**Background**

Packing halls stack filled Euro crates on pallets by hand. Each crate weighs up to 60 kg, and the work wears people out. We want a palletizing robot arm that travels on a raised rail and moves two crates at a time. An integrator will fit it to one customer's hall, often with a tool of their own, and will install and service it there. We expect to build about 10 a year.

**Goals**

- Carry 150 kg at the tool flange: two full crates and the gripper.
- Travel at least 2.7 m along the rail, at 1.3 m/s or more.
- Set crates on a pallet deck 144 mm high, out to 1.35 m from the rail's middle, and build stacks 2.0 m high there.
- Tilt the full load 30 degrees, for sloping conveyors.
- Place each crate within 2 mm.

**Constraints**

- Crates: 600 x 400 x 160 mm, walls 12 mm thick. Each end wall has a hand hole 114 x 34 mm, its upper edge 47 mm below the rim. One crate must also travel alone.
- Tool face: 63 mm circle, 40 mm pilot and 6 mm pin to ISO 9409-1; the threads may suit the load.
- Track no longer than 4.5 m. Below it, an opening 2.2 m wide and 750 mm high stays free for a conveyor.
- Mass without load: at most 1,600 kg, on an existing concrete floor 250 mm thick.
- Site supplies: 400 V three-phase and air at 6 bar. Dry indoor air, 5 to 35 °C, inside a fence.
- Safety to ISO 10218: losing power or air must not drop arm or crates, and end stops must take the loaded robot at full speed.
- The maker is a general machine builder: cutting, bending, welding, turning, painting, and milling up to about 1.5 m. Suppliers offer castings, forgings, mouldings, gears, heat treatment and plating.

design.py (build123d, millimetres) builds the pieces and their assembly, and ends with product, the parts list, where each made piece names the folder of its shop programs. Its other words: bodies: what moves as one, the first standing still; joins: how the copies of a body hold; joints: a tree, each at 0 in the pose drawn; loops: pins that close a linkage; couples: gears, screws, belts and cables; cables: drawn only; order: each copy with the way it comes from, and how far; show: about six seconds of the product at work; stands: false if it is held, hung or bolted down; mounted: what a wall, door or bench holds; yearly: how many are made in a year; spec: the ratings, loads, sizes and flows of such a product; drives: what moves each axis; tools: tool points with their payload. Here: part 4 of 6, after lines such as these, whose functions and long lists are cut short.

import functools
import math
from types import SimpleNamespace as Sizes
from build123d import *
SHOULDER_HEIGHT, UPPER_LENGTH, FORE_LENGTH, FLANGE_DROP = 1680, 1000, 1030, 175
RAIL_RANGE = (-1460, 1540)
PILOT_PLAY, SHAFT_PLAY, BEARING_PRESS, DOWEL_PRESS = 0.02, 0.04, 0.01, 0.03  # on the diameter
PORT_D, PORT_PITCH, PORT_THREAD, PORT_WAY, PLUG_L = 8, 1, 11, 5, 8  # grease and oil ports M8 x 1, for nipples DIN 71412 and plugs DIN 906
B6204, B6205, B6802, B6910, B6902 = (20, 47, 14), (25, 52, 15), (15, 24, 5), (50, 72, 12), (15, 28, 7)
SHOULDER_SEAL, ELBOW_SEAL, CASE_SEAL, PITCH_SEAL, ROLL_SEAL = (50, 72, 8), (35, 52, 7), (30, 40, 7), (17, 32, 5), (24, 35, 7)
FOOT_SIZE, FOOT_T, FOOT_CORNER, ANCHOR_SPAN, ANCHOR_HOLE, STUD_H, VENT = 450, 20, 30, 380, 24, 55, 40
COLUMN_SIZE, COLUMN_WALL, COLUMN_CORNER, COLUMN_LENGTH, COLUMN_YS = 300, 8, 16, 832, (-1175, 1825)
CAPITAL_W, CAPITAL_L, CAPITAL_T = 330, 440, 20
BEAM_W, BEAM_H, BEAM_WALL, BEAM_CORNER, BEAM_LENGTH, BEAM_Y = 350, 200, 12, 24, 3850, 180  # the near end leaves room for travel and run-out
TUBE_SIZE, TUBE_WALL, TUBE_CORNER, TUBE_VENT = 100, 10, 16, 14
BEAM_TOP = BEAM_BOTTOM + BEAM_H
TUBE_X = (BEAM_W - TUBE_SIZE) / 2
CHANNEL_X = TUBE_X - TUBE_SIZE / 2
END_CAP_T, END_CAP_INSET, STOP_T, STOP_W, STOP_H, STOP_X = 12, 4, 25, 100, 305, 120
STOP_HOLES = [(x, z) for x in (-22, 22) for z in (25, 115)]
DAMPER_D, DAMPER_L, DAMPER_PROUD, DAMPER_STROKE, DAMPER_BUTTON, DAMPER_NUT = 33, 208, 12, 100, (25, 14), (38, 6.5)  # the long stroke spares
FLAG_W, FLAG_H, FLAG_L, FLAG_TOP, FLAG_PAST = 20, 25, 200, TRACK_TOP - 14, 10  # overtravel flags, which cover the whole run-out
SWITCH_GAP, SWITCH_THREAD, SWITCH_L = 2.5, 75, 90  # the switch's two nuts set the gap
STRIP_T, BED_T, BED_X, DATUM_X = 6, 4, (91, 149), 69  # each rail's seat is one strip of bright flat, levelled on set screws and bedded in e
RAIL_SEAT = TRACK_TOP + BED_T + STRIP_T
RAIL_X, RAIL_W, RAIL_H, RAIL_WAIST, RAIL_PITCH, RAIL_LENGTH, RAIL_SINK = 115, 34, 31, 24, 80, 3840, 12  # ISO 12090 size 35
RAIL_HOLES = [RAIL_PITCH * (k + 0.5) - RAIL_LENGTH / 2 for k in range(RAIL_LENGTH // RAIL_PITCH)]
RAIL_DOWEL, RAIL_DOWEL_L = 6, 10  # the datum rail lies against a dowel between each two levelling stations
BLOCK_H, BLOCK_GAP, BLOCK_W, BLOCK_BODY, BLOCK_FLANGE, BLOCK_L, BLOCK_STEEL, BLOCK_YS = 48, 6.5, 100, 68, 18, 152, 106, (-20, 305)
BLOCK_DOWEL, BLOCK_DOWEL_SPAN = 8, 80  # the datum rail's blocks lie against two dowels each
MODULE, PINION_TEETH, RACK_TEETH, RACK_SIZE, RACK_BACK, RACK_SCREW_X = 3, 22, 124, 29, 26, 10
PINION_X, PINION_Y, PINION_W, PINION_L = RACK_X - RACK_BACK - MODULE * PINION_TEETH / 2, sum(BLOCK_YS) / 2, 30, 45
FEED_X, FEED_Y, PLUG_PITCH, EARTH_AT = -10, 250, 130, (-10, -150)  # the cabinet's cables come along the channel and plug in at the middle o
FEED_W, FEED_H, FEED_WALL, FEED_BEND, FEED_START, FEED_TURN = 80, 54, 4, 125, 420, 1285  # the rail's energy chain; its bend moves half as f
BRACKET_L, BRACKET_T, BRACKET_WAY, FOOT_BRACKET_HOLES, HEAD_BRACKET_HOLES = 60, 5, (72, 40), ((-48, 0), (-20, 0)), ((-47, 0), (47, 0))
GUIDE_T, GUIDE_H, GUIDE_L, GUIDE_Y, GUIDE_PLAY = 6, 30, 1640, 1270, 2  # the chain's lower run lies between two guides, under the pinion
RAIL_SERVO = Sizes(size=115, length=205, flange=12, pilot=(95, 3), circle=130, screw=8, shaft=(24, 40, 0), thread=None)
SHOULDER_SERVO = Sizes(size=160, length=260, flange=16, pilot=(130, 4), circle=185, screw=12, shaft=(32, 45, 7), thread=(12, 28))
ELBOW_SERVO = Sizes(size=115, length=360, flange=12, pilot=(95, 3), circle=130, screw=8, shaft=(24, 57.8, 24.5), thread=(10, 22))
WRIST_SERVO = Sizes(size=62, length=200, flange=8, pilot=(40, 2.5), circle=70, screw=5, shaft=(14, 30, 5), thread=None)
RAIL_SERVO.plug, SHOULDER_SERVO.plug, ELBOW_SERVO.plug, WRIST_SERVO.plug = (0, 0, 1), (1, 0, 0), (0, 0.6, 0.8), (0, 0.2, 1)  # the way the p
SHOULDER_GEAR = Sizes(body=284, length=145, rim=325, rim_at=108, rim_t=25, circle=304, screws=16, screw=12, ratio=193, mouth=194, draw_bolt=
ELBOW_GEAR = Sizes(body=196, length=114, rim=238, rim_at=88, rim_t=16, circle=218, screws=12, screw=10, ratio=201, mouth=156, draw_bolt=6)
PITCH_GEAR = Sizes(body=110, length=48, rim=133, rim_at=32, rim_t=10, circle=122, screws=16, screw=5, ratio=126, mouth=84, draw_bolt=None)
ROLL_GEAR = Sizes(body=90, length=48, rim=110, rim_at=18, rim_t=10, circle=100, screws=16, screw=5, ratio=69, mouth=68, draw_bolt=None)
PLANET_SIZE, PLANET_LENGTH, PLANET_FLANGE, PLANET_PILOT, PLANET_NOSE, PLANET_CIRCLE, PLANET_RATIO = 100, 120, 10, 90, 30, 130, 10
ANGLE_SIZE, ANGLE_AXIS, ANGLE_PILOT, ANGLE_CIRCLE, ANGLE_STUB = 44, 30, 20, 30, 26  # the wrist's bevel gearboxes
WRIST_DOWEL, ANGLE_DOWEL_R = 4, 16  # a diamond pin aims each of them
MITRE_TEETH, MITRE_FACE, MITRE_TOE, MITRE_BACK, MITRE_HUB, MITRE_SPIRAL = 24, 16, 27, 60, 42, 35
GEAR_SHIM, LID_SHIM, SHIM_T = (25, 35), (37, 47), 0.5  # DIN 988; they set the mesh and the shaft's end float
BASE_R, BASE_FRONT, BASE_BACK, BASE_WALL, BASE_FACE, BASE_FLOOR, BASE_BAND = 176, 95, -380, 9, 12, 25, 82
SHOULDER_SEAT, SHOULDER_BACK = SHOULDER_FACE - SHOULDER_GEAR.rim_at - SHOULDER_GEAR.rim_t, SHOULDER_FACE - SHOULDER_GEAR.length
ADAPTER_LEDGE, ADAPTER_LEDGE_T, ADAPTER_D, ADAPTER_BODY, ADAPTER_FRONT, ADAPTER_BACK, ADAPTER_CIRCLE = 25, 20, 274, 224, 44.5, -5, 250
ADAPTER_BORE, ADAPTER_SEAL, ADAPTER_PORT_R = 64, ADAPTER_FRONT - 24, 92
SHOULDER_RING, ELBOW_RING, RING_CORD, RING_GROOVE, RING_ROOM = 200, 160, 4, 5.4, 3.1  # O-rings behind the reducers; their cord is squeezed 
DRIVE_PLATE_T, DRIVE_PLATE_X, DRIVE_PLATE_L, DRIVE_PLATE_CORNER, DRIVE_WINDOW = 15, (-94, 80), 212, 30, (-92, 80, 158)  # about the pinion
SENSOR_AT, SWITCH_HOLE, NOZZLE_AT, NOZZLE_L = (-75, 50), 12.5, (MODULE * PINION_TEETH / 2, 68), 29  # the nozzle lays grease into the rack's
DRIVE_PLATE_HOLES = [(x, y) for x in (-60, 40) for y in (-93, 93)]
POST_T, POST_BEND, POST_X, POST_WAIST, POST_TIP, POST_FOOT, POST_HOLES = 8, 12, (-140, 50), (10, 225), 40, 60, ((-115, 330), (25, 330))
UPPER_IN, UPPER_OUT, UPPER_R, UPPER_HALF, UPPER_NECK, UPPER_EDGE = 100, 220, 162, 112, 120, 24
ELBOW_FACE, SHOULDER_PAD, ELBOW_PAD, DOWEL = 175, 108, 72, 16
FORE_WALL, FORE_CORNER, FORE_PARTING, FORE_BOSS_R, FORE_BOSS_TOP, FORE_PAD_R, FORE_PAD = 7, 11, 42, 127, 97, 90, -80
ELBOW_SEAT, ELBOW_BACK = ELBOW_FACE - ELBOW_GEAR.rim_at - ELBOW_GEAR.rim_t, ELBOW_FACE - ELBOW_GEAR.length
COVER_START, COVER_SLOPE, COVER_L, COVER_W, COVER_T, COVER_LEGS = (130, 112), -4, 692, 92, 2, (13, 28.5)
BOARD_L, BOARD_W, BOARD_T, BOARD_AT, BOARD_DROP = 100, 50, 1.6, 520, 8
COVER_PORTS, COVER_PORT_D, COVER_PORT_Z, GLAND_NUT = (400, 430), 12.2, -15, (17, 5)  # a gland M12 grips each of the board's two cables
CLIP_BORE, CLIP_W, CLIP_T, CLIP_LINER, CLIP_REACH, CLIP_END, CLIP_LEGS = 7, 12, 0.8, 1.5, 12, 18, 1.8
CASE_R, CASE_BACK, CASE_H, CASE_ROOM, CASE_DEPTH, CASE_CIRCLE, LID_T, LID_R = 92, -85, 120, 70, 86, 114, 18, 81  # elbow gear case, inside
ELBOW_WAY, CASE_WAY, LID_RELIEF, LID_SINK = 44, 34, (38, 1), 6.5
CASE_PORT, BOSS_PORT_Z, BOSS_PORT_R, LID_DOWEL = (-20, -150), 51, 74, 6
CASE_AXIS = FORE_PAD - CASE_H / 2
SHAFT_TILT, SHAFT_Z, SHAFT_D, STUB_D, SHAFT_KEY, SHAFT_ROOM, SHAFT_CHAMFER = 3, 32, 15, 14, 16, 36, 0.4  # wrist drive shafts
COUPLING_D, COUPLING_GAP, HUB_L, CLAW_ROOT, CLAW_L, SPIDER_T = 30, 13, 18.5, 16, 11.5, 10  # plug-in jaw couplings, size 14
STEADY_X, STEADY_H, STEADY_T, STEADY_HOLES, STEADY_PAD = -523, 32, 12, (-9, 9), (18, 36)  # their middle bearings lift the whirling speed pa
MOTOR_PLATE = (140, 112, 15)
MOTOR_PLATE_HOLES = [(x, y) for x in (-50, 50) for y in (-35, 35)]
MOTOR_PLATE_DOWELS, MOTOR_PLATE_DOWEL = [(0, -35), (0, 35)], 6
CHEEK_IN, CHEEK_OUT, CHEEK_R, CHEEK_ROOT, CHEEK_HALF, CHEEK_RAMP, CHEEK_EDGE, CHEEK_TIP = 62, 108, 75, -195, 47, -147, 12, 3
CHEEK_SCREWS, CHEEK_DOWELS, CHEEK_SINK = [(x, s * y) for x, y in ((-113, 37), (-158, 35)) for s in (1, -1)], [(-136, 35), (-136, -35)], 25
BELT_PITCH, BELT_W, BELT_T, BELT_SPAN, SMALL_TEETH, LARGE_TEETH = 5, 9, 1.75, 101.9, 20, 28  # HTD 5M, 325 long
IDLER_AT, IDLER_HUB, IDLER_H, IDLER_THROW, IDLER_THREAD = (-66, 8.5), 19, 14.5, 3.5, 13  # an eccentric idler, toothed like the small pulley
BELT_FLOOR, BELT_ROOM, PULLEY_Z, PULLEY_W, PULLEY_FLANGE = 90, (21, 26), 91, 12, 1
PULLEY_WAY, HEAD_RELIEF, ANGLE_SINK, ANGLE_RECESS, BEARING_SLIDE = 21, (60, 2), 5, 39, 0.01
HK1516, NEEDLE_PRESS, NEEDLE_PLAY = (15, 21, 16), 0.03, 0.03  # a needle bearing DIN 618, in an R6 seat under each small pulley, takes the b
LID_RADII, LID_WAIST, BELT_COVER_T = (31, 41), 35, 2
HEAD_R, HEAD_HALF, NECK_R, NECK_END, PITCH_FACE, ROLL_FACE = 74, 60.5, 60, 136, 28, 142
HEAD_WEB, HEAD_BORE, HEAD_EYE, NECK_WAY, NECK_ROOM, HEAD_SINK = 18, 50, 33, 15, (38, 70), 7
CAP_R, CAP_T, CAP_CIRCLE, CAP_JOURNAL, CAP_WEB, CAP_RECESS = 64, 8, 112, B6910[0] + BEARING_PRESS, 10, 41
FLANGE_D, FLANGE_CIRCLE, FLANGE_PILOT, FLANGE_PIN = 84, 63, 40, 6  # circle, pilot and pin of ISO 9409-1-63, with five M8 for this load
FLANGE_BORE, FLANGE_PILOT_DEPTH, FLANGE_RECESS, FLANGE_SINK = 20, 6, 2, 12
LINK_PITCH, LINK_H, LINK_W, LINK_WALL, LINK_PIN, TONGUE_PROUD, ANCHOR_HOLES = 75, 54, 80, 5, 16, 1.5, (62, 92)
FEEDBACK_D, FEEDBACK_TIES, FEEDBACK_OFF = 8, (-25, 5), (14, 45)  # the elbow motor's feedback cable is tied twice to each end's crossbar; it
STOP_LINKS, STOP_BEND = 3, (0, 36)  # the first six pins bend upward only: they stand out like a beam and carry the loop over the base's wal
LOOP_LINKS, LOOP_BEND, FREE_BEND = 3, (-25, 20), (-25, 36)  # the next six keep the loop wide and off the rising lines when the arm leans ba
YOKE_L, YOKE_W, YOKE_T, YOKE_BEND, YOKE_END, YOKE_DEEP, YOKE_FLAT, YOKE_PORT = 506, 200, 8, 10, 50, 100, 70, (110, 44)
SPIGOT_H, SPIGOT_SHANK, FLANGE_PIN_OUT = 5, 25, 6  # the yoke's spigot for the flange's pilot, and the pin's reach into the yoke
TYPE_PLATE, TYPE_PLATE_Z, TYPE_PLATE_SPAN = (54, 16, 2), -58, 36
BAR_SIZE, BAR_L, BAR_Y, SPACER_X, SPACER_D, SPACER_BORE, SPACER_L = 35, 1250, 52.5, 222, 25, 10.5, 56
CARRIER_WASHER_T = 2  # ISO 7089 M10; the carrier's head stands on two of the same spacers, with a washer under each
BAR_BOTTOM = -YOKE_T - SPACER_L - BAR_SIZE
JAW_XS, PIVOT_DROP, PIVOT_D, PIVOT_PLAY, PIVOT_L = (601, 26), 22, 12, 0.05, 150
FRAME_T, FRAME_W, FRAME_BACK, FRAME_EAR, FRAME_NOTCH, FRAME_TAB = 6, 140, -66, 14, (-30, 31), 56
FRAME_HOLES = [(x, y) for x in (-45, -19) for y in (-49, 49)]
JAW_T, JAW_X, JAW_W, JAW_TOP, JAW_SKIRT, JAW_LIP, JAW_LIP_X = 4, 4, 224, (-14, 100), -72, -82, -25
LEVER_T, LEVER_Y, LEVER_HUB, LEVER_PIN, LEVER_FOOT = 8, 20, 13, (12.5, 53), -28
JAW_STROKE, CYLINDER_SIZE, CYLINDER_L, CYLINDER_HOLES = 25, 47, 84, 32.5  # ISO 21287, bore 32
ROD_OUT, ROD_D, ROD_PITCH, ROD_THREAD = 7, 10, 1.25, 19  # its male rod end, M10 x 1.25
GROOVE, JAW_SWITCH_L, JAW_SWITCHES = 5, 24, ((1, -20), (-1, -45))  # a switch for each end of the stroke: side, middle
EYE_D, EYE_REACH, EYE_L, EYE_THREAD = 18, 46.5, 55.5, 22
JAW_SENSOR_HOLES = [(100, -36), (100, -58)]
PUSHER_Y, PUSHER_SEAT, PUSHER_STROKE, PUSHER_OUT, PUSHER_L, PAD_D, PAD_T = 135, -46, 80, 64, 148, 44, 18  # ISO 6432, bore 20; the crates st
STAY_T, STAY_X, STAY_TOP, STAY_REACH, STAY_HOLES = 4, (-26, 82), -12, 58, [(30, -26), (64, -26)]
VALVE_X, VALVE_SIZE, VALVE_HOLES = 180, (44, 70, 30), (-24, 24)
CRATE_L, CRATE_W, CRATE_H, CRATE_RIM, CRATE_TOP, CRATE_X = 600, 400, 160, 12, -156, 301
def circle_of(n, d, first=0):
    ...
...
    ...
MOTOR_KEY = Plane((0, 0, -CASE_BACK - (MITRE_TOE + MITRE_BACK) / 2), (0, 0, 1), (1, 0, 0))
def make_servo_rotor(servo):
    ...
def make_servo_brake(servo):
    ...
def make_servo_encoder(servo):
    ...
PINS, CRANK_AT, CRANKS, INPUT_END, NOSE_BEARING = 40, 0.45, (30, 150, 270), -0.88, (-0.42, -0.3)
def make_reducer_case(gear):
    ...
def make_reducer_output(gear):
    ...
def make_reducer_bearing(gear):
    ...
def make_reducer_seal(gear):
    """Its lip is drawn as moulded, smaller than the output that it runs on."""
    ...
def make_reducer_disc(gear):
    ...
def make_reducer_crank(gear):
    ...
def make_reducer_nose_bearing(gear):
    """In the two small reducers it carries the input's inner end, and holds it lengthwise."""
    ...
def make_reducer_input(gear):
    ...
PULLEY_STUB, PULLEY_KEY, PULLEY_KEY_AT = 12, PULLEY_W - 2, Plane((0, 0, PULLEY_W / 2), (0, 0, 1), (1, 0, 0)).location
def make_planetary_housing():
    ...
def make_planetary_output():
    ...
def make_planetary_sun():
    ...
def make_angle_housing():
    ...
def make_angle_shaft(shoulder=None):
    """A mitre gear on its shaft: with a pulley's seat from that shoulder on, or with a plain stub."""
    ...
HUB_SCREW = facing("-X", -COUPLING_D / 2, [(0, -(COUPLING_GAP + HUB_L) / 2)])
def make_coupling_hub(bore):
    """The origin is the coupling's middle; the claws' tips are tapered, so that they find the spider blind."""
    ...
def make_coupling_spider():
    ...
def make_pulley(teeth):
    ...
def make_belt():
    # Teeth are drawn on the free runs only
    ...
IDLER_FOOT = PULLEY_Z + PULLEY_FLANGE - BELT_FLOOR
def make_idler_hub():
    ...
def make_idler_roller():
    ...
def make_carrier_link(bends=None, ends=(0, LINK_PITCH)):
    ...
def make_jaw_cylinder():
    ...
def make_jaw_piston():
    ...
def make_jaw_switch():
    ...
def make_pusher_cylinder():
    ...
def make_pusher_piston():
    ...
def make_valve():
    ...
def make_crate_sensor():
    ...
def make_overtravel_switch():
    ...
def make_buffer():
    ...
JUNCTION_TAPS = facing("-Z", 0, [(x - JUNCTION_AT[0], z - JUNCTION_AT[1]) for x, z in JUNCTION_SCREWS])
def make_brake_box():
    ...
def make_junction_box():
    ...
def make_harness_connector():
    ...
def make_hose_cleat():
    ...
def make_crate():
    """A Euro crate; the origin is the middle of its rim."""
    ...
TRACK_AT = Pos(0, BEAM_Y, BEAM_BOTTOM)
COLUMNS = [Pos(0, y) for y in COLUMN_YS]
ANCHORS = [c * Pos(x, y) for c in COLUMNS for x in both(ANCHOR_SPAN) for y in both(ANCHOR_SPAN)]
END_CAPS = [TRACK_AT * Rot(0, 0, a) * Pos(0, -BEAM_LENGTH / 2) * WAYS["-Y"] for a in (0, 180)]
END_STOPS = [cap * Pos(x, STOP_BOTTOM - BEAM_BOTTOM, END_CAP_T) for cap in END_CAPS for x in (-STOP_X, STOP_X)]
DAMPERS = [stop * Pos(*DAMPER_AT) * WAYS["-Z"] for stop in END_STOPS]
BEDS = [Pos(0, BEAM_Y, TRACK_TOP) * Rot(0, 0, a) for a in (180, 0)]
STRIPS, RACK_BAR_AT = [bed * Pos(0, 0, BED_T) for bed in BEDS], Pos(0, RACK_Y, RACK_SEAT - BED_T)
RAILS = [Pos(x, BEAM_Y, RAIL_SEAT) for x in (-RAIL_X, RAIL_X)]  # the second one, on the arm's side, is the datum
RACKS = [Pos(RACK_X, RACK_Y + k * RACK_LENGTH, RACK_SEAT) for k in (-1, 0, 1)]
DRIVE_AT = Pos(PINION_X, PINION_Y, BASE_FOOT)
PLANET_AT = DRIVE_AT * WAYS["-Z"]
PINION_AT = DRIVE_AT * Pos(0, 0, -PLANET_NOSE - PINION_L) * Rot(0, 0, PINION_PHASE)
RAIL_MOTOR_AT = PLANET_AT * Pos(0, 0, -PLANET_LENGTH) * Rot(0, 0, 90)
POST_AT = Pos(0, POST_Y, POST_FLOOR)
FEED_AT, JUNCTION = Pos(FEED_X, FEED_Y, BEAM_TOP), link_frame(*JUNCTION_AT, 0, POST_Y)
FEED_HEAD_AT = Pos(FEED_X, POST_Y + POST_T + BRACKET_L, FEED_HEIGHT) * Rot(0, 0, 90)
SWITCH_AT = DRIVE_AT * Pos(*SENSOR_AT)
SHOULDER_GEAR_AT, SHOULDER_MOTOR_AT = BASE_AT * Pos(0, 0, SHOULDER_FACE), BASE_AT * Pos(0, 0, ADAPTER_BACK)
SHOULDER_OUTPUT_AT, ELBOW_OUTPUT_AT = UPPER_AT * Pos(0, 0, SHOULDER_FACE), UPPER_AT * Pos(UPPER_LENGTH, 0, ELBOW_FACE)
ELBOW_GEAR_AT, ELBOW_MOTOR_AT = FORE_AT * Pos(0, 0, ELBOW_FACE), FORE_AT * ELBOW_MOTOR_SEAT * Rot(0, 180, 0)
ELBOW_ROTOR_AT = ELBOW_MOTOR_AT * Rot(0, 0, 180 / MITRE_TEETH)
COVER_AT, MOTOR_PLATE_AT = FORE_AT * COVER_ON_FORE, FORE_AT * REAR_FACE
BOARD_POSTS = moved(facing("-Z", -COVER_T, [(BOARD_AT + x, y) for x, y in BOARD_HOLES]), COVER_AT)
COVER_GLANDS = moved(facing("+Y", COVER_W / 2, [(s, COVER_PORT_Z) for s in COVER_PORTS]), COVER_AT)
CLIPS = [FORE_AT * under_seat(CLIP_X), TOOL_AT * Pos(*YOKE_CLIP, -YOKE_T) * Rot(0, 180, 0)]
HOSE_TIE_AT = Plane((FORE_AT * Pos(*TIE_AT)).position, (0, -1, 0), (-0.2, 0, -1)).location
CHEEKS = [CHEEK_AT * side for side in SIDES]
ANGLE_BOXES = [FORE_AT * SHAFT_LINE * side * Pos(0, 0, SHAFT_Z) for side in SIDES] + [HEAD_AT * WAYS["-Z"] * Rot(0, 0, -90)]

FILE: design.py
WRIST_ROTORS = [box * Pos(REAR_X - MOTOR_PLATE[2], 0) * WAYS["+X"] for box in ANGLE_BOXES[:2]]
WRIST_MOTORS = [WRIST_ROTORS[0], WRIST_ROTORS[1] * Rot(0, 0, 180)]
DRIVE_SHAFTS = [box * Pos(SHAFT_ENDS[0], 0) * WAYS["-Z"] for box in ANGLE_BOXES[:2]]
COUPLINGS = [box * end for box in ANGLE_BOXES[:2] for end in (Pos(SHAFT_ENDS[0] - COUPLING_GAP / 2, 0) * WAYS["+X"], Pos(SHAFT_ENDS[1] + COUPLING_GAP / 2, 0) * WAYS["-X"] * Rot(0, 0, 180))]
SHAFT_HUBS = [coupling * WAYS["-Z"] for coupling in COUPLINGS]
STEADY_AT = FORE_AT * STEADY_ON_FORE
STEADY_SEATS = [STEADY_AT * Pos(x, 0, STEADY_T / 2 - B6802[2]) for x in (-SHAFT_Z, SHAFT_Z)]
IDLERS = [cheek * Pos(*IDLER_AT, BELT_FLOOR) for cheek in CHEEKS]
STUBS = [box * WAYS["-X"] * Rot(0, 0, 180) for box in ANGLE_BOXES]
PITCH_GEAR_AT, PITCH_OUTPUT_AT = CHEEK_AT * Pos(0, 0, PITCH_FACE) * WAYS["-Z"], HEAD_AT * Pos(0, 0, PITCH_FACE) * WAYS["-Z"]
ROLL_GEAR_AT, CAP_AT = HEAD_AT * NECK * Pos(0, 0, ROLL_FACE), HEAD_AT * WAYS["-Z"]
PULLEYS = [ANGLE_BOXES[0] * Pos(0, 0, PULLEY_Z - SHAFT_Z), ANGLE_BOXES[1] * Pos(0, 0, PULLEY_Z - SHAFT_Z), CHEEK_AT * Pos(0, 0, PULLEY_Z), ANGLE_BOXES[2] * Pos(0, 0, PULLEY_Z)]
STAYS = [TOOL_AT * Rot(0, 0, a) * Pos(0, -YOKE_W / 2) for a in (0, 180)]
PUSHERS = [stay * Pos(0, YOKE_W / 2 - PUSHER_Y, PUSHER_SEAT) for stay in STAYS]
VALVES = [TOOL_AT * Rot(0, 0, a) * Pos(VALVE_X, 0, -YOKE_T) for a in (0, 180)]
JAWS_AT, FRAMES_AT = moved(JAWS, TOOL_AT), moved(JAW_FRAMES, TOOL_AT)
CYLINDERS = [frame * Pos(FRAME_BACK, 0, LEVER_PIN[1]) * WAYS["+X"] for frame in FRAMES_AT]
PISTONS = [at * Pos(0, 0, JAW_STROKE * (1 - k % 2)) for k, at in enumerate(CYLINDERS)]  # shut: the end ones are out, the middle ones in
JAW_SWITCHES_AT = [cylinder * Pos(0, s * (CYLINDER_SIZE - GROOVE) / 2, z) for cylinder in CYLINDERS for s, z in JAW_SWITCHES]
TYPE_PLATE_AT = TOOL_AT * Pos(0, -YOKE_W / 2, TYPE_PLATE_Z) * WAYS["-Y"]
NIPPLES = [DRIVE_AT * Pos(*NOZZLE_AT), BASE_AT * ADAPTER_PORTS[0], FORE_AT * BOSS_PORTS[0]]  # rack, shoulder, elbow
PLUGS = [BASE_AT * ADAPTER_PORTS[1], *moved([BOSS_PORTS[1], *CASE_PORTS], FORE_AT), *moved(CHEEK_PORTS, CHEEK_AT), *moved(NECK_PORTS, HEAD_AT)]  # shoulder, elbow, gear case, pitch, roll
LINKS = [link_frame(*pin, heading, CHAIN_Y) for pin, heading in zip(CHAIN_PINS, CHAIN_HEADINGS)]
END_CROSSBARS = [CHAIN_FOOT_AT * Pos(-LINK_PITCH / 2, LINK_H / 2), CHAIN_HEAD_AT * Pos(LINK_PITCH / 2, LINK_H / 2)]
CARRIER_TIES = [bar * Pos(0, 0, z) for bar in END_CROSSBARS for z in FEEDBACK_TIES]
REDUCERS = {"Shoulder": SHOULDER_GEAR, "Elbow": ELBOW_GEAR, "Pitch": PITCH_GEAR, "Roll": ROLL_GEAR}


def at(frames, places, lift=0):
    """Places in one or several frames, lifted along their own axes."""
    return [frame * place * Pos(0, 0, lift) for frame in (frames if isinstance(frames, list) else [frames]) for place in places]


def on(frames, z, points, way="+Z"):
    return at(frames, facing(way, z, points))


CAP, BUTTON, SET, HERE = "ISO4762", "ISO7380", "ISO4026", [Location()]
SCREWS = {  # standard, thread, length, places
    "Beam screw": (CAP, 12, 35, at(TRACK_AT, BEAM_SCREWS, CAPITAL_T)),
    "Levelling screw": (SET, 6, STRIP_T + BED_T, on(STRIPS, STRIP_T, LEVEL_HOLES)),
    "Rail screw": (CAP, 8, 40, on(RAILS, RAIL_H - RAIL_SINK, [(0, y) for y in RAIL_HOLES])),
    "Rack screw": (CAP, 8, 40, on(RACKS, RACK_SIZE - 9, RACK_SCREWS)),
    "Stop screw": (CAP, 10, 40, on(END_STOPS, STOP_T, STOP_HOLES)),
    "Feed screw": (CAP, 6, 16, on(FEED_AT, 5, [(0, y) for y in both(PLUG_PITCH)])),
    "Feed foot screw": (CAP, 6, 16, on(FEED_FOOT_AT, BRACKET_T - FEED_H / 2, FOOT_BRACKET_HOLES)),
    "Feed head screw": (CAP, 6, 12, on(FEED_HEAD_AT, BRACKET_T - BRACKET_L, HEAD_BRACKET_HOLES, "+X")),
    "Earth screw": (CAP, 6, 12, on(FEED_AT, 1, [EARTH_AT])),
    "Junction screw": (CAP, 6, 20, at(JUNCTION, JUNCTION_TAPS, POST_T)),
    "Block screw": (CAP, 8, 30, at(BASE_AT, BLOCK_SCREWS, BLOCK_FLANGE)),
    "Drive plate screw": (CAP, 10, 40, on(DRIVE_AT, BASE_FLOOR + 2, DRIVE_PLATE_HOLES)),
    "Gearbox screw": (CAP, 8, 25, on(DRIVE_AT, PLANET_FLANGE, circle_of(4, PLANET_CIRCLE))),
    "Pinion screw": (CAP, 12, 25, on(PINION_AT, -3, [(0, 0)], "-Z")),
    "Rail motor screw": (CAP, 8, 25, on(RAIL_MOTOR_AT, -RAIL_SERVO.flange, motor_holes(RAIL_SERVO), "-Z")),
    "Box screw": (CAP, 5, 16, at(BASE_AT, BOX_SCREWS, 8)),
    "Post screw": (CAP, 8, 25, on(HERE, POST_FLOOR + POST_T, POST_HOLES)),
    "Adapter screw": (CAP, 8, 25, on(BASE_AT, ADAPTER_FRONT - OUTPUT_SINK[8], ADAPTER_HOLES)),
    "Shoulder case screw": (CAP, 12, 45, on(SHOULDER_GEAR_AT, -SHOULDER_GEAR.rim_at, rim_holes(SHOULDER_GEAR))),
    "Shoulder motor screw": (CAP, 12, 35, on(SHOULDER_MOTOR_AT, -SHOULDER_SERVO.flange, motor_holes(SHOULDER_SERVO), "-Z")),
    "Shoulder draw bolt": (CAP, 12, 45, on(SHOULDER_GEAR_AT, INPUT_END * SHOULDER_GEAR.length, [(0, 0)])),
    "Elbow draw bolt": (CAP, 6, 35, on(ELBOW_GEAR_AT, INPUT_END * ELBOW_GEAR.length, [(0, 0)])),
    "Shoulder large screw": (CAP, 14, 40, on(UPPER_AT, UPPER_OUT - OUTPUT_SINK[14], SHOULDER_GEAR.output[0][2])),
    "Shoulder small screw": (CAP, 8, 35, on(UPPER_AT, UPPER_OUT - OUTPUT_SINK[8], SHOULDER_GEAR.output[1][2])),
    "Elbow large screw": (CAP, 14, 55, on(UPPER_AT * Pos(UPPER_LENGTH, 0), UPPER_OUT - OUTPUT_SINK[14], ELBOW_GEAR.output[0][2])),
    "Elbow small screw": (CAP, 8, 50, on(UPPER_AT * Pos(UPPER_LENGTH, 0), UPPER_OUT - OUTPUT_SINK[8], ELBOW_GEAR.output[1][2])),
    "Elbow case screw": (CAP, 10, 35, on(ELBOW_GEAR_AT, -ELBOW_GEAR.rim_at, rim_holes(ELBOW_GEAR))),
    "Gear case screw": (CAP, 8, 50, on(FORE_AT, CASE_FLOOR, CASE_HOLES, "-Z")),
    "Lid screw": (CAP, 6, 25, on(FORE_AT, CASE_LID - LID_T + LID_SINK, LID_HOLES, "-Z")),
    "Elbow motor screw": (CAP, 8, 25, on(ELBOW_MOTOR_AT, -ELBOW_SERVO.flange, motor_holes(ELBOW_SERVO), "-Z")),
    "Mitre screw": (BUTTON, 10, 20, on(ELBOW_ROTOR_AT, -CASE_BACK - MITRE_TOE + 2.5, [(0, 0)])),
    "Motor plate screw": (CAP, 8, 25, on(MOTOR_PLATE_AT, MOTOR_PLATE[2] - OUTPUT_SINK[8], MOTOR_PLATE_HOLES)),
    "Wrist motor screw": (CAP, 5, 20, on(WRIST_MOTORS, -WRIST_SERVO.flange, motor_holes(WRIST_SERVO), "-Z")),
    "Hub screw": (SET, 4, 6, at(COUPLINGS, HUB_SCREW, 6 - (COUPLING_D - STUB_D) / 2) + at(SHAFT_HUBS, HUB_SCREW, 6 - (COUPLING_D - SHAFT_D + SHAFT_PLAY) / 2)),
    "Steady screw": (CAP, 5, 40, at(STEADY_AT, STEADY_SCREWS)),
    "Cheek screw": (CAP, 10, 40, on(CHEEKS, CHEEK_OUT - CHEEK_SINK, CHEEK_SCREWS)),
    "Cheek gearbox screw": (CAP, 4, 30, on(ANGLE_BOXES[:2], BELT_FLOOR - ANGLE_SINK - SHAFT_Z, angle_holes())),
    "Head gearbox screw": (CAP, 4, 16, on(CAP_AT, ANGLE_AXIS + CAP_WEB, angle_holes())),
    "Pitch case screw": (CAP, 5, 18, on(PITCH_GEAR_AT, -PITCH_GEAR.rim_at, rim_holes(PITCH_GEAR))),
    "Head screw": (CAP, 6, 20, on(HEAD_AT, HEAD_WEB, PITCH_GEAR.output[0][2], "-Z")),
    "Cap screw": (CAP, 5, 10, on(CAP_AT, HEAD_HALF - 5, CAP_HOLES)),
    "Roll case screw": (CAP, 5, 25, on(ROLL_GEAR_AT, -ROLL_GEAR.rim_at, rim_holes(ROLL_GEAR))),  # tightened to 6 N m: 6.5 kN each, which holds 780 N m by friction; the threads bear 16 kN
    "Flange screw": (CAP, 6, 30, on(TOOL_AT, FLANGE_SINK, ROLL_GEAR.output[0][2], "-Z")),
    "Pulley screw": (BUTTON, 5, 10, on(PULLEYS, PULLEY_W + 1.2, [(0, 0)])),
    "Idler screw": (BUTTON, 5, 25, on(CHEEKS, BELT_FLOOR + IDLER_H, [IDLER_SCREW])),
    "Belt cover screw": (BUTTON, 3, 8, on(CHEEKS, CHEEK_OUT + BELT_COVER_T, BELT_COVER_HOLES)),
    "Cover screw": (BUTTON, 5, 10, on(COVER_AT, 0, COVER_HOLES)),
    "Standoff screw": (BUTTON, 3, 5, at(BOARD_POSTS, [WAYS["-Z"]], COVER_T)),
    "Board screw": (BUTTON, 3, 5, at(BOARD_POSTS, HERE, BOARD_DROP + BOARD_T)),
    "Cleat screw": (CAP, 5, 25, at(FORE_AT, cleat_seats(), 18)),
    "Clip screw": (BUTTON, 5, 8, at(CLIPS, HERE, CLIP_LEGS)),
    "Carrier foot screw": (CAP, 6, 14, on(HERE, POST_Y - LINK_WALL - TONGUE_PROUD, POST_ANCHOR_HOLES, "-Y")),
    "Carrier head screw": (CAP, 8, 80, on(FORE_AT, CASE_LID - LID_T - CARRIER_WASHER_T - SPACER_L - LINK_WALL, LID_ANCHOR_HOLES, "-Z")),
    "Tool screw": (CAP, 8, 20, on(TOOL_AT, -YOKE_T, TOOL_HOLES, "-Z")),
    "Valve screw": (BUTTON, 5, 16, on(TOOL_AT, 0, VALVE_SCREWS)),
    "Type plate screw": (BUTTON, 4, 8, at(TOOL_AT, TYPE_PLATE_TAPS, TYPE_PLATE[2])),
    "Bar bolt": (CAP, 10, 110, on(TOOL_AT, BAR_BOTTOM, SPACERS, "-Z")),
    "Stay screw": (CAP, 6, 10, on(STAYS, -STAY_T, STAY_HOLES, "-Y")),
    "Frame screw": (CAP, 6, 20, on(FRAMES_AT, PIVOT_DROP - FRAME_T, FRAME_HOLES, "-Z")),

    "Cylinder screw": (CAP, 6, 18, on(FRAMES_AT, FRAME_BACK + FRAME_T, CYLINDER_SCREWS, "+X")),
    "Sensor screw": (CAP, 4, 20, on(JAWS_AT[::2], JAW_X + JAW_T + 16, JAW_SENSOR_HOLES, "+X")),
}


def copies_at(places, piece):
    return [piece.moved(place) for place in places]


def screws(name):
    return copies_at(SCREWS[name][3], make_screw(*SCREWS[name][:3]))


def layers(frame, gear, heights):
    return [frame * Pos(0, 0, h * gear.length) for h in heights]


def cranks(frame, gear):
    return on(frame, 0, clusters(CRANK_AT * gear.body / 2, (0,), CRANKS))


BEARINGS, DISCS, SEAL = (-0.41, -0.84), (-0.555, -0.695), (-0.16,)  # heights in a reducer, as parts of its length

if __name__ == "__main__":
    assembly = Compound(children=[
        *copies_at(COLUMNS, make_foot_plate()),  # Foot plate
        *copies_at(at(COLUMNS, HERE, FOOT_T), make_column()),  # Column
        *copies_at(at(COLUMNS, HERE, FOOT_T + COLUMN_LENGTH), make_head_plate()),  # Head plate
        *copies_at(ANCHORS, make_pin(20, STUD_H)),  # Anchor stud
        *copies_at(at(ANCHORS, HERE, FOOT_T), make_ring(21, 37, 3)),  # Anchor washer
        *copies_at(at(ANCHORS, HERE, FOOT_T + 3), make_nut(20, 30, 18)),  # Anchor nut
        TRACK_AT * make_beam(),  # Beam-1
        *copies_at([TRACK_AT * Rot(0, 0, a) * Pos(TUBE_X, 0, BEAM_H + TUBE_SIZE / 2) for a in (0, 180)], make_top_tube()),  # Top tube
        *copies_at(BEDS, make_rail_bed()),  # Rail bed
        STRIPS[0] * make_rail_strip(),  # Rail strip-1
        STRIPS[1] * make_datum_strip(),  # Datum strip-1
        *copies_at(on(STRIPS[1], 0, RAIL_DOWELS), make_pin(RAIL_DOWEL, RAIL_DOWEL_L)),  # Rail dowel
        RACK_BAR_AT * make_rack_bar(),  # Rack bar-1
        RACK_BAR_AT * make_rack_bed(),  # Rack bed-1
        *copies_at([Pos(FEED_X + x, GUIDE_Y, BEAM_TOP) for x in both(FEED_W + 2 * GUIDE_PLAY + GUIDE_T)], make_chain_guide()),  # Chain guide
        *copies_at([Pos(-CHANNEL_X, PINION_Y + SENSOR_AT[1] + end + s * (FLAG_L / 2 + FLAG_PAST), FLAG_TOP) for end, s in zip(RAIL_RANGE, (-1, 1))], make_flag()),  # Flag
        *copies_at(END_CAPS, make_end_cap()),  # End cap
        *copies_at(END_STOPS, make_end_stop()),  # End stop
        *copies_at(DAMPERS, make_damper_body()),  # Damper body
        *copies_at(DAMPERS, make_damper_plunger()),  # Damper plunger
        *copies_at(at(DAMPERS, [Location(), Pos(0, 0, -STOP_T) * WAYS["-Z"]]), make_nut(DAMPER_D, *DAMPER_NUT)),  # Damper nut
        *copies_at(RAILS, make_rail()),  # Rail
        *copies_at(RACKS, make_rack()),  # Rack
        FEED_AT * make_harness_connector(),  # Harness connector-1
        FEED_AT * Pos(*EARTH_AT) * make_earth_lug(),  # Earth lug-1
        FEED_FOOT_AT * make_feed_bracket(False),  # Feed foot-1
        FEED_HEAD_AT * make_feed_bracket(True),  # Feed head-1
        JUNCTION * make_junction_box(),  # Junction box-1
        BASE_AT * make_base(),  # Base-1
        *copies_at(on(HERE, RAIL_SEAT, BLOCK_PLACES), make_runner_block()),  # Runner block
        *copies_at(at(BASE_AT, BLOCK_DOWELS, -12), make_pin(BLOCK_DOWEL, 24)),  # Block dowel
        *copies_at(at(BASE_AT, BUFFERS), make_buffer()),  # Buffer
        BASE_AT * BOX_SEAT * make_brake_box(),  # Brake release box-1
        *copies_at([BASE_AT * BOX_SEAT * Pos(0, 0, -BASE_WALL) * WAYS["-Z"], *COVER_GLANDS], make_gland()),  # Cable gland
        DRIVE_AT * make_drive_plate(),  # Drive plate-1
        *copies_at(on(DRIVE_AT, BASE_FLOOR, DRIVE_PLATE_HOLES), make_ring(10.5, 20, 2)),  # Drive plate washer
        DRIVE_AT * Pos(*NOZZLE_AT, -DRIVE_PLATE_T) * WAYS["-Z"] * make_grease_nozzle(),  # Grease nozzle-1
        *copies_at(NIPPLES, make_grease_nipple()),  # Grease nipple
        *copies_at(at(PLUGS, HERE, -0.5), make_screw(SET, PORT_D, PLUG_L)),  # Screw plug
        Pos(PINION_X + SENSOR_AT[0], PINION_Y + SENSOR_AT[1], FLAG_TOP + SWITCH_GAP) * make_overtravel_switch(),  # Overtravel switch-1
        *copies_at([SWITCH_AT, SWITCH_AT * Pos(0, 0, -DRIVE_PLATE_T - 4)], make_nut(12, 17, 4)),  # Switch nut
        PLANET_AT * make_planetary_housing(),  # Planetary housing-1
        PLANET_AT * Rot(0, 0, -PINION_PHASE) * make_planetary_output(),  # Planetary output-1
        PLANET_AT * Rot(0, 0, 90) * make_planetary_sun(),  # Planetary sun-1
        PINION_AT * make_pinion(),  # Pinion-1
        PINION_AT * Pos(0, 0, -3) * make_ring(13, 37, 3),  # Pinion washer-1
        RAIL_MOTOR_AT * make_servo_housing(RAIL_SERVO),  # Rail motor housing-1
        RAIL_MOTOR_AT * make_servo_stator(RAIL_SERVO),  # Rail motor stator-1
        RAIL_MOTOR_AT * make_servo_brake(RAIL_SERVO),  # Rail motor brake-1
        RAIL_MOTOR_AT * make_servo_encoder(RAIL_SERVO),  # Rail motor encoder-1
        RAIL_MOTOR_AT * make_servo_rotor(RAIL_SERVO),  # Rail motor rotor-1
        POST_AT * make_chain_post(),  # Chain post-1
        BASE_AT * make_shoulder_adapter(),  # Shoulder adapter-1
        BASE_AT * Pos(0, 0, ADAPTER_SEAL) * make_ring(*SHOULDER_SEAL),  # Shoulder shaft seal-1
        BASE_AT * Pos(0, 0, SHOULDER_BACK - RING_ROOM / 2) * make_o_ring(SHOULDER_RING),  # Shoulder O-ring-1
        SHOULDER_GEAR_AT * make_reducer_case(SHOULDER_GEAR),  # Shoulder reducer case-1
        *copies_at(layers(SHOULDER_GEAR_AT, SHOULDER_GEAR, BEARINGS), make_reducer_bearing(SHOULDER_GEAR)),  # Shoulder reducer bearing
        *copies_at(layers(SHOULDER_GEAR_AT, SHOULDER_GEAR, SEAL), make_reducer_seal(SHOULDER_GEAR)),  # Shoulder reducer seal
        SHOULDER_OUTPUT_AT * make_reducer_output(SHOULDER_GEAR),  # Shoulder reducer output-1
        *copies_at(layers(SHOULDER_OUTPUT_AT, SHOULDER_GEAR, DISCS), make_reducer_disc(SHOULDER_GEAR)),  # Shoulder reducer disc
        *copies_at(cranks(SHOULDER_OUTPUT_AT, SHOULDER_GEAR), make_reducer_crank(SHOULDER_GEAR)),  # Shoulder reducer crank
        SHOULDER_GEAR_AT * make_reducer_input(SHOULDER_GEAR),  # Shoulder reducer input-1
        SHOULDER_MOTOR_AT * make_servo_housing(SHOULDER_SERVO),  # Shoulder motor housing-1
        SHOULDER_MOTOR_AT * make_servo_stator(SHOULDER_SERVO),  # Shoulder motor stator-1
        SHOULDER_MOTOR_AT * make_servo_brake(SHOULDER_SERVO),  # Shoulder motor brake-1
        SHOULDER_MOTOR_AT * make_servo_encoder(SHOULDER_SERVO),  # Shoulder motor encoder-1
        SHOULDER_MOTOR_AT * make_servo_rotor(SHOULDER_SERVO),  # Shoulder motor rotor-1
        UPPER_AT * make_upper_arm(),  # Upper arm-1
        *copies_at(on(SHOULDER_OUTPUT_AT, -20, SHOULDER_GEAR.dowels[:1]) + on(ELBOW_OUTPUT_AT, -20, ELBOW_GEAR.dowels[:1]), make_pin(DOWEL, 40)),  # Arm dowel
        *copies_at(at(on(SHOULDER_OUTPUT_AT, 0, SHOULDER_GEAR.dowels[1:]) + on(ELBOW_OUTPUT_AT, 0, ELBOW_GEAR.dowels[1:]), [WAYS["-Z"]]), make_diamond_pin(DOWEL, 40)),  # Arm diamond pin
        FORE_AT * make_forearm(),  # Forearm-1
        ELBOW_GEAR_AT * make_reducer_case(ELBOW_GEAR),  # Elbow reducer case-1
        *copies_at(layers(ELBOW_GEAR_AT, ELBOW_GEAR, BEARINGS), make_reducer_bearing(ELBOW_GEAR)),  # Elbow reducer bearing
        *copies_at(layers(ELBOW_GEAR_AT, ELBOW_GEAR, SEAL), make_reducer_seal(ELBOW_GEAR)),  # Elbow reducer seal
        ELBOW_OUTPUT_AT * make_reducer_output(ELBOW_GEAR),  # Elbow reducer output-1
        *copies_at(layers(ELBOW_OUTPUT_AT, ELBOW_GEAR, DISCS), make_reducer_disc(ELBOW_GEAR)),  # Elbow reducer disc
        *copies_at(cranks(ELBOW_OUTPUT_AT, ELBOW_GEAR), make_reducer_crank(ELBOW_GEAR)),  # Elbow reducer crank
        ELBOW_GEAR_AT * make_reducer_input(ELBOW_GEAR),  # Elbow reducer input-1
        FORE_AT * Pos(0, 0, ELBOW_FLOOR - ELBOW_SEAL[2]) * make_ring(*ELBOW_SEAL),  # Elbow shaft seal-1
        FORE_AT * Pos(0, 0, ELBOW_BACK - RING_ROOM / 2) * make_o_ring(ELBOW_RING),  # Elbow O-ring-1
        FORE_AT * make_elbow_gear_case(),  # Elbow gear case-1
        *copies_at(on(FORE_AT, FORE_PAD - 12, CASE_DOWELS[:1]), make_pin(10, 24)),  # Case dowel
        *copies_at(at(on(FORE_AT, FORE_PAD, CASE_DOWELS[1:]), [WAYS["-Z"] * Rot(0, 0, 90)]), make_diamond_pin(10, 24)),  # Case diamond pin
        FORE_AT * make_elbow_lid(),  # Elbow lid-1
        *copies_at(on(FORE_AT, CASE_LID - 12, LID_DOWELS[:1]), make_pin(LID_DOWEL, 24)),  # Lid dowel
        *copies_at(at(on(FORE_AT, CASE_LID, LID_DOWELS[1:]), [WAYS["-Z"] * Rot(0, 0, 90)]), make_diamond_pin(LID_DOWEL, 24)),  # Lid diamond pin
        FORE_AT * Pos(0, 0, LID_SEAT) * make_ring(*LID_SHIM, SHIM_T),  # Lid shim-1
        FORE_AT * Pos(0, 0, CASE_SEAL_SEAT) * make_ring(*CASE_SEAL),  # Case shaft seal-1
        FORE_AT * make_elbow_shaft(),  # Elbow shaft-1
        *copies_at([FORE_AT * Plane((0, 0, ELBOW_KEYS[0][1]), (0, 0, 1), (1, 0, 0)).location, ELBOW_ROTOR_AT * MOTOR_KEY.location], make_key(*ELBOW_KEYS[0][::2])),  # Mitre key
        FORE_AT * Plane((0, 0, ELBOW_KEYS[1][1]), (0, 0, 1), (1, 0, 0)).location * make_key(*ELBOW_KEYS[1][::2]),  # Input key-1
        FORE_AT * Pos(0, 0, FORE_PAD - B6205[2]) * make_bearing_outer(*B6205),  # Case bearing outer-1
        FORE_AT * Pos(0, 0, FORE_PAD - B6205[2]) * make_bearing_inner(*B6205),  # Case bearing inner-1
        FORE_AT * Pos(0, 0, CASE_LID - B6204[2]) * make_bearing_outer(*B6204),  # Lid bearing outer-1
        FORE_AT * Pos(0, 0, CASE_LID - B6204[2]) * make_bearing_inner(*B6204),  # Lid bearing inner-1
        FORE_AT * Pos(0, 0, CASE_AXIS) * make_mitre_gear(1),  # Mitre gear-1
        ELBOW_ROTOR_AT * Pos(0, 0, -CASE_BACK) * make_mitre_gear(-1),  # Motor mitre gear-1
        *copies_at([FORE_AT * Pos(0, 0, CASE_AXIS - MITRE_TOE), ELBOW_ROTOR_AT * Pos(0, 0, ELBOW_SERVO.shaft[2])], make_ring(*GEAR_SHIM, SHIM_T)),  # Gear shim
        ELBOW_ROTOR_AT * Pos(0, 0, -CASE_BACK - MITRE_TOE) * make_ring(10.5, 30, 2.5),  # Mitre washer-1
        ELBOW_MOTOR_AT * make_servo_housing(ELBOW_SERVO),  # Elbow motor housing-1
        ELBOW_MOTOR_AT * make_servo_stator(ELBOW_SERVO),  # Elbow motor stator-1
        ELBOW_MOTOR_AT * make_servo_brake(ELBOW_SERVO),  # Elbow motor brake-1
        ELBOW_MOTOR_AT * make_servo_encoder(ELBOW_SERVO),  # Elbow motor encoder-1
        ELBOW_ROTOR_AT * make_servo_rotor(ELBOW_SERVO),  # Elbow motor rotor-1
        MOTOR_PLATE_AT * make_motor_plate(),  # Motor plate-1
        *copies_at(at(FORE_AT, REAR_DOWELS[:1], -12), make_pin(MOTOR_PLATE_DOWEL, 24)),  # Motor plate dowel
        *copies_at(at(at(FORE_AT, REAR_DOWELS[1:]), [Rot(0, 0, 90)]), make_diamond_pin(MOTOR_PLATE_DOWEL, 24)),  # Motor plate diamond pin
        *copies_at(WRIST_MOTORS, make_servo_housing(WRIST_SERVO)),  # Wrist motor housing
        *copies_at(WRIST_MOTORS, make_servo_stator(WRIST_SERVO)),  # Wrist motor stator
        *copies_at(WRIST_MOTORS, make_servo_brake(WRIST_SERVO)),  # Wrist motor brake
        *copies_at(WRIST_MOTORS, make_servo_encoder(WRIST_SERVO)),  # Wrist motor encoder
        *copies_at(WRIST_ROTORS, make_servo_rotor(WRIST_SERVO)),  # Wrist motor rotor
        *copies_at(DRIVE_SHAFTS, make_drive_shaft()),  # Drive shaft
        *copies_at(on(DRIVE_SHAFTS, 0, [(x, 0) for x in SHAFT_KEYS]), make_key(SHAFT_D, SHAFT_KEY)),  # Shaft key
        *copies_at(COUPLINGS, make_coupling_hub(STUB_D)),  # Stub hub
        *copies_at(SHAFT_HUBS, make_coupling_hub(SHAFT_D)),  # Shaft hub
        *copies_at(COUPLINGS, make_coupling_spider()),  # Coupling spider
        STEADY_AT * make_shaft_steady(),  # Shaft steady-1
        *copies_at(STEADY_SEATS, make_bearing_outer(*B6802)),  # Steady bearing outer
        *copies_at(STEADY_SEATS, make_bearing_inner(*B6802)),  # Steady bearing inner
        COVER_AT * make_forearm_cover(),  # Forearm cover-1
        *copies_at(at(COVER_GLANDS, [Rot(0, 0, 90) * WAYS["-Z"]], COVER_T), make_nut(12, *GLAND_NUT)),  # Gland nut
        *copies_at(BOARD_POSTS, make_nut(3, 5.5, BOARD_DROP)),  # Standoff
        COVER_AT * Pos(BOARD_AT, 0, -COVER_T - BOARD_DROP) * WAYS["-Z"] * make_tool_board(),  # Tool board-1
        *copies_at(at(FORE_AT, cleat_seats()), make_hose_cleat()),  # Hose cleat
        *copies_at(CLIPS, make_clip_band()),  # Clip band
        *copies_at(CLIPS, make_clip_liner()),  # Clip liner
        HOSE_TIE_AT * make_hose_tie(),  # Hose tie-1
        CHEEKS[0] * make_pitch_cheek(),  # Pitch cheek-1
        CHEEKS[1] * make_roll_cheek(),  # Roll cheek-1
        *copies_at(on(CHEEKS, CHEEK_IN - 12, CHEEK_DOWELS[:1]), make_pull_dowel(10.01, 55)),  # Cheek dowel
        *copies_at(at(on(CHEEKS, CHEEK_IN, CHEEK_DOWELS[1:]), [WAYS["-Z"] * Rot(0, 0, 90)]), make_pull_diamond_pin(10, 55, 12)),  # Cheek diamond pin
        *copies_at(at(CHEEKS, HERE, CHEEK_OUT), make_belt_cover()),  # Belt cover
        *copies_at(ANGLE_BOXES, make_angle_housing()),  # Bevel housing
        *copies_at([*at(on(ANGLE_BOXES, ANGLE_AXIS, angle_dowel()), [WAYS["-Z"]]), *at(on(CAP_AT, HEAD_HALF - CAP_T, CAP_DOWEL), [Rot(0, 0, CAP_DOWEL_ANGLE)]),
                    *on(HEAD_AT * NECK, ROLL_SEAT, ROLL_DOWELS)], make_diamond_pin(WRIST_DOWEL, 16)),  # Wrist diamond pin
        *copies_at(STUBS, make_angle_shaft()),  # Bevel stub shaft
        *copies_at(ANGLE_BOXES[:2], make_angle_shaft(PULLEY_Z - SHAFT_Z)),  # Bevel cross shaft
        ANGLE_BOXES[2] * make_angle_shaft(PULLEY_Z),  # Bevel long shaft-1
        *copies_at(PULLEYS[:2], make_pulley(SMALL_TEETH)),  # Small pulley
        *copies_at(at(PULLEYS[:2], [PULLEY_KEY_AT]), make_key(PULLEY_STUB, PULLEY_KEY)),  # Pulley key
        *copies_at(PULLEYS[2:], make_pulley(LARGE_TEETH)),  # Large pulley
        *copies_at(at(PULLEYS, HERE, PULLEY_W), make_ring(5.3, 15, 1.2)),  # Pulley washer
        *copies_at(at(CHEEKS, HERE, PULLEY_Z + (PULLEY_W - BELT_W) / 2), make_belt()),  # Belt
        *copies_at(IDLERS, make_idler_hub()),  # Idler hub
        *copies_at(at(IDLERS, HERE, IDLER_FOOT), make_idler_roller()),  # Idler roller
        *copies_at(at(CHEEKS, HERE, PULLEY_BEARING), make_bearing_outer(*B6902)),  # Pulley bearing outer
        *copies_at(at(CHEEKS, HERE, PULLEY_BEARING), make_bearing_inner(*B6902)),  # Pulley bearing inner
        *copies_at(at(CHEEKS, [Pos(-BELT_SPAN, 0)], NEEDLE_TOP - HK1516[2]), make_ring(HK1516[0] + NEEDLE_PLAY, *HK1516[1:])),  # Needle bearing
        CHEEKS[1] * Pos(0, 0, CHEEK_IN) * make_bearing_outer(*B6910),  # Head bearing outer-1
        CHEEKS[1] * Pos(0, 0, CHEEK_IN) * make_bearing_inner(*B6910),  # Head bearing inner-1
        CHEEK_AT * Pos(0, 0, PITCH_FLOOR) * make_ring(*PITCH_SEAL),  # Pitch shaft seal-1

        PITCH_GEAR_AT * make_reducer_case(PITCH_GEAR),  # Pitch reducer case-1
        *copies_at(layers(PITCH_GEAR_AT, PITCH_GEAR, BEARINGS), make_reducer_bearing(PITCH_GEAR)),  # Pitch reducer bearing
        *copies_at(layers(PITCH_GEAR_AT, PITCH_GEAR, SEAL), make_reducer_seal(PITCH_GEAR)),  # Pitch reducer seal
        PITCH_OUTPUT_AT * make_reducer_output(PITCH_GEAR),  # Pitch reducer output-1
        *copies_at(layers(PITCH_OUTPUT_AT, PITCH_GEAR, DISCS), make_reducer_disc(PITCH_GEAR)),  # Pitch reducer disc
        *copies_at(cranks(PITCH_OUTPUT_AT, PITCH_GEAR), make_reducer_crank(PITCH_GEAR)),  # Pitch reducer crank
        PITCH_OUTPUT_AT * make_reducer_nose_bearing(PITCH_GEAR),  # Pitch reducer nose bearing-1
        PITCH_GEAR_AT * make_reducer_input(PITCH_GEAR),  # Pitch reducer input-1
        HEAD_AT * make_wrist_head(),  # Wrist head-1
        CAP_AT * make_head_cap(),  # Head cap-1
        HEAD_AT * NECK * Pos(0, 0, NECK_ROOM[1] - ROLL_SEAL[2]) * make_ring(*ROLL_SEAL),  # Roll shaft seal-1
        ROLL_GEAR_AT * make_reducer_case(ROLL_GEAR),  # Roll reducer case-1
        *copies_at(layers(ROLL_GEAR_AT, ROLL_GEAR, BEARINGS), make_reducer_bearing(ROLL_GEAR)),  # Roll reducer bearing
        *copies_at(layers(ROLL_GEAR_AT, ROLL_GEAR, SEAL), make_reducer_seal(ROLL_GEAR)),  # Roll reducer seal
        ROLL_GEAR_AT * make_reducer_output(ROLL_GEAR),  # Roll reducer output-1
        *copies_at(layers(ROLL_GEAR_AT, ROLL_GEAR, DISCS), make_reducer_disc(ROLL_GEAR)),  # Roll reducer disc
        *copies_at(cranks(ROLL_GEAR_AT, ROLL_GEAR), make_reducer_crank(ROLL_GEAR)),  # Roll reducer crank
        ROLL_GEAR_AT * make_reducer_nose_bearing(ROLL_GEAR),  # Roll reducer nose bearing-1
        STUBS[2] * Pos(0, 0, ROLL_FACE) * make_reducer_input(ROLL_GEAR),  # Roll reducer input-1
        TOOL_AT * make_tool_flange(),  # Tool flange-1
        TOOL_AT * Pos(*TOOL_PIN, -FLANGE_PIN_OUT) * make_pin(FLANGE_PIN, 45),  # Flange pin-1
        CHAIN_FOOT_AT * Pos(-LINK_PITCH, 0) * make_carrier_link(ends=(LINK_PITCH,)),  # Carrier foot-1
        *copies_at(LINKS[::2][:STOP_LINKS], make_carrier_link(STOP_BEND)),  # Stop link
        *copies_at(LINKS[::2][STOP_LINKS:STOP_LINKS + LOOP_LINKS], make_carrier_link(LOOP_BEND)),  # Loop link
        *copies_at(LINKS[::2][STOP_LINKS + LOOP_LINKS:], make_carrier_link(FREE_BEND)),  # Outer link
        *copies_at(LINKS[1::2], make_carrier_link()),  # Inner link
        CHAIN_HEAD_AT * make_carrier_link(FREE_BEND, (0,)),  # Carrier head-1
        *copies_at(CARRIER_TIES, make_carrier_tie()),  # Carrier tie
        *copies_at(on(TOOL_AT, -YOKE_T, SPACERS, "-Z") + on(FORE_AT, CASE_LID - LID_T - CARRIER_WASHER_T, LID_ANCHOR_HOLES, "-Z"), make_spacer()),  # Spacer
        *copies_at(on(FORE_AT, CASE_LID - LID_T, LID_ANCHOR_HOLES, "-Z"), make_ring(10.5, 20, CARRIER_WASHER_T)),  # Carrier washer
        TOOL_AT * make_yoke(),  # Yoke-1
        TOOL_AT * make_tool_spigot(),  # Tool spigot-1
        TYPE_PLATE_AT * make_type_plate(),  # Type plate-1
        *copies_at(on(TOOL_AT, BAR_BOTTOM, [(0, BAR_Y)]) + on(TOOL_AT * Rot(0, 0, 180), BAR_BOTTOM, [(0, BAR_Y)]), make_bar()),  # Bar
        *copies_at(on(TOOL_AT, 0, SPACERS), make_nut(10, 16, 9)),  # Bar nut
        *copies_at(on(TOOL_AT, 0, [(-YOKE_PORT[0], 0), (YOKE_PORT[0], 0)]), make_grommet(YOKE_PORT[1], YOKE_T, 38)),  # Hose grommet
        *copies_at(VALVES, make_valve()),  # Valve
        *copies_at(STAYS, make_pusher_stay()),  # Pusher stay
        *copies_at(PUSHERS, make_pusher_cylinder()),  # Pusher cylinder
        *copies_at(PUSHERS, make_pusher_piston()),  # Pusher piston
        *copies_at(at(PUSHERS, HERE, -STAY_T - 8), make_nut(22, 30, 8)),  # Pusher nut
        *copies_at(at(PUSHERS, HERE, CRATE_TOP - PUSHER_SEAT), make_pusher_pad()),  # Pusher pad
        *copies_at(at(PUSHERS, HERE, CRATE_TOP - PUSHER_SEAT + PAD_T), make_nut(8, 13, 4)),  # Pad nut
        *copies_at(FRAMES_AT[::2], make_jaw_frame()),  # Jaw frame
        *copies_at(FRAMES_AT[1::2], make_middle_frame()),  # Middle frame
        *copies_at(JAWS_AT, make_jaw()),  # Jaw
        *copies_at(on(JAWS_AT, LEVER_Y + LEVER_T, [(0, 0)], "-Y") + on(JAWS_AT, -LEVER_Y, [(0, 0)], "-Y"), make_jaw_lever()),  # Jaw lever
        *copies_at(at(JAWS_AT, [WAYS["+Y"]]), make_pivot_pin()),  # Pivot pin
        *copies_at(at(JAWS_AT, [WAYS["+Y"], WAYS["-Y"]], LEVER_Y + LEVER_T + 0.25), make_pivot_sleeve()),  # Pivot sleeve
        *copies_at(at(JAWS_AT, [WAYS["+Y"], WAYS["-Y"]], FRAME_W / 2 + 0.15), make_circlip()),  # Circlip
        *copies_at(CYLINDERS, make_jaw_cylinder()),  # Jaw cylinder
        *copies_at(PISTONS, make_jaw_piston()),  # Jaw piston
        *copies_at(JAW_SWITCHES_AT, make_jaw_switch()),  # Jaw switch
        *copies_at(at(PISTONS, HERE, ROD_OUT), make_rod_eye()),  # Rod eye
        *copies_at(on(PISTONS, -30, [(0, ROD_OUT + EYE_REACH)], "+Y"), make_grooved_pin(8, 60)),  # Lever pin
        *copies_at([jaw * Pos(JAW_X + JAW_T, 0) for jaw in JAWS_AT[::2]], make_crate_sensor()),  # Crate sensor
        *copies_at(on(TOOL_AT, CRATE_TOP, [(CRATE_X, 0), (-CRATE_X, 0)]), make_crate()),  # Crate
        *screws("Beam screw"),  # Beam screw
        *screws("Levelling screw"),  # Levelling screw
        *screws("Rail screw"),  # Rail screw
        *screws("Rack screw"),  # Rack screw
        *screws("Stop screw"),  # Stop screw
        *screws("Feed screw"),  # Feed screw
        *screws("Feed foot screw"),  # Feed foot screw
        *screws("Feed head screw"),  # Feed head screw
        *screws("Earth screw"),  # Earth screw
        *screws("Junction screw"),  # Junction screw
        *screws("Block screw"),  # Block screw
        *screws("Drive plate screw"),  # Drive plate screw
        *screws("Gearbox screw"),  # Gearbox screw
        *screws("Pinion screw"),  # Pinion screw
        *screws("Rail motor screw"),  # Rail motor screw
        *screws("Box screw"),  # Box screw
        *screws("Post screw"),  # Post screw
        *screws("Adapter screw"),  # Adapter screw
        *screws("Shoulder case screw"),  # Shoulder case screw
        *screws("Shoulder motor screw"),  # Shoulder motor screw
        *screws("Shoulder draw bolt"),  # Shoulder draw bolt
        *screws("Elbow draw bolt"),  # Elbow draw bolt
        *screws("Shoulder large screw"),  # Shoulder large screw
        *screws("Shoulder small screw"),  # Shoulder small screw
        *screws("Elbow large screw"),  # Elbow large screw
        *screws("Elbow small screw"),  # Elbow small screw
        *screws("Elbow case screw"),  # Elbow case screw
        *screws("Gear case screw"),  # Gear case screw
        *screws("Lid screw"),  # Lid screw
        *screws("Elbow motor screw"),  # Elbow motor screw
        *screws("Mitre screw"),  # Mitre screw
        *screws("Motor plate screw"),  # Motor plate screw
        *screws("Wrist motor screw"),  # Wrist motor screw
        *screws("Hub screw"),  # Hub screw
        *screws("Steady screw"),  # Steady screw
        *screws("Cheek screw"),  # Cheek screw
        *screws("Cheek gearbox screw"),  # Cheek gearbox screw
        *screws("Head gearbox screw"),  # Head gearbox screw
        *screws("Pitch case screw"),  # Pitch case screw
        *screws("Head screw"),  # Head screw
        *screws("Cap screw"),  # Cap screw
        *screws("Roll case screw"),  # Roll case screw
        *screws("Flange screw"),  # Flange screw
        *screws("Pulley screw"),  # Pulley screw
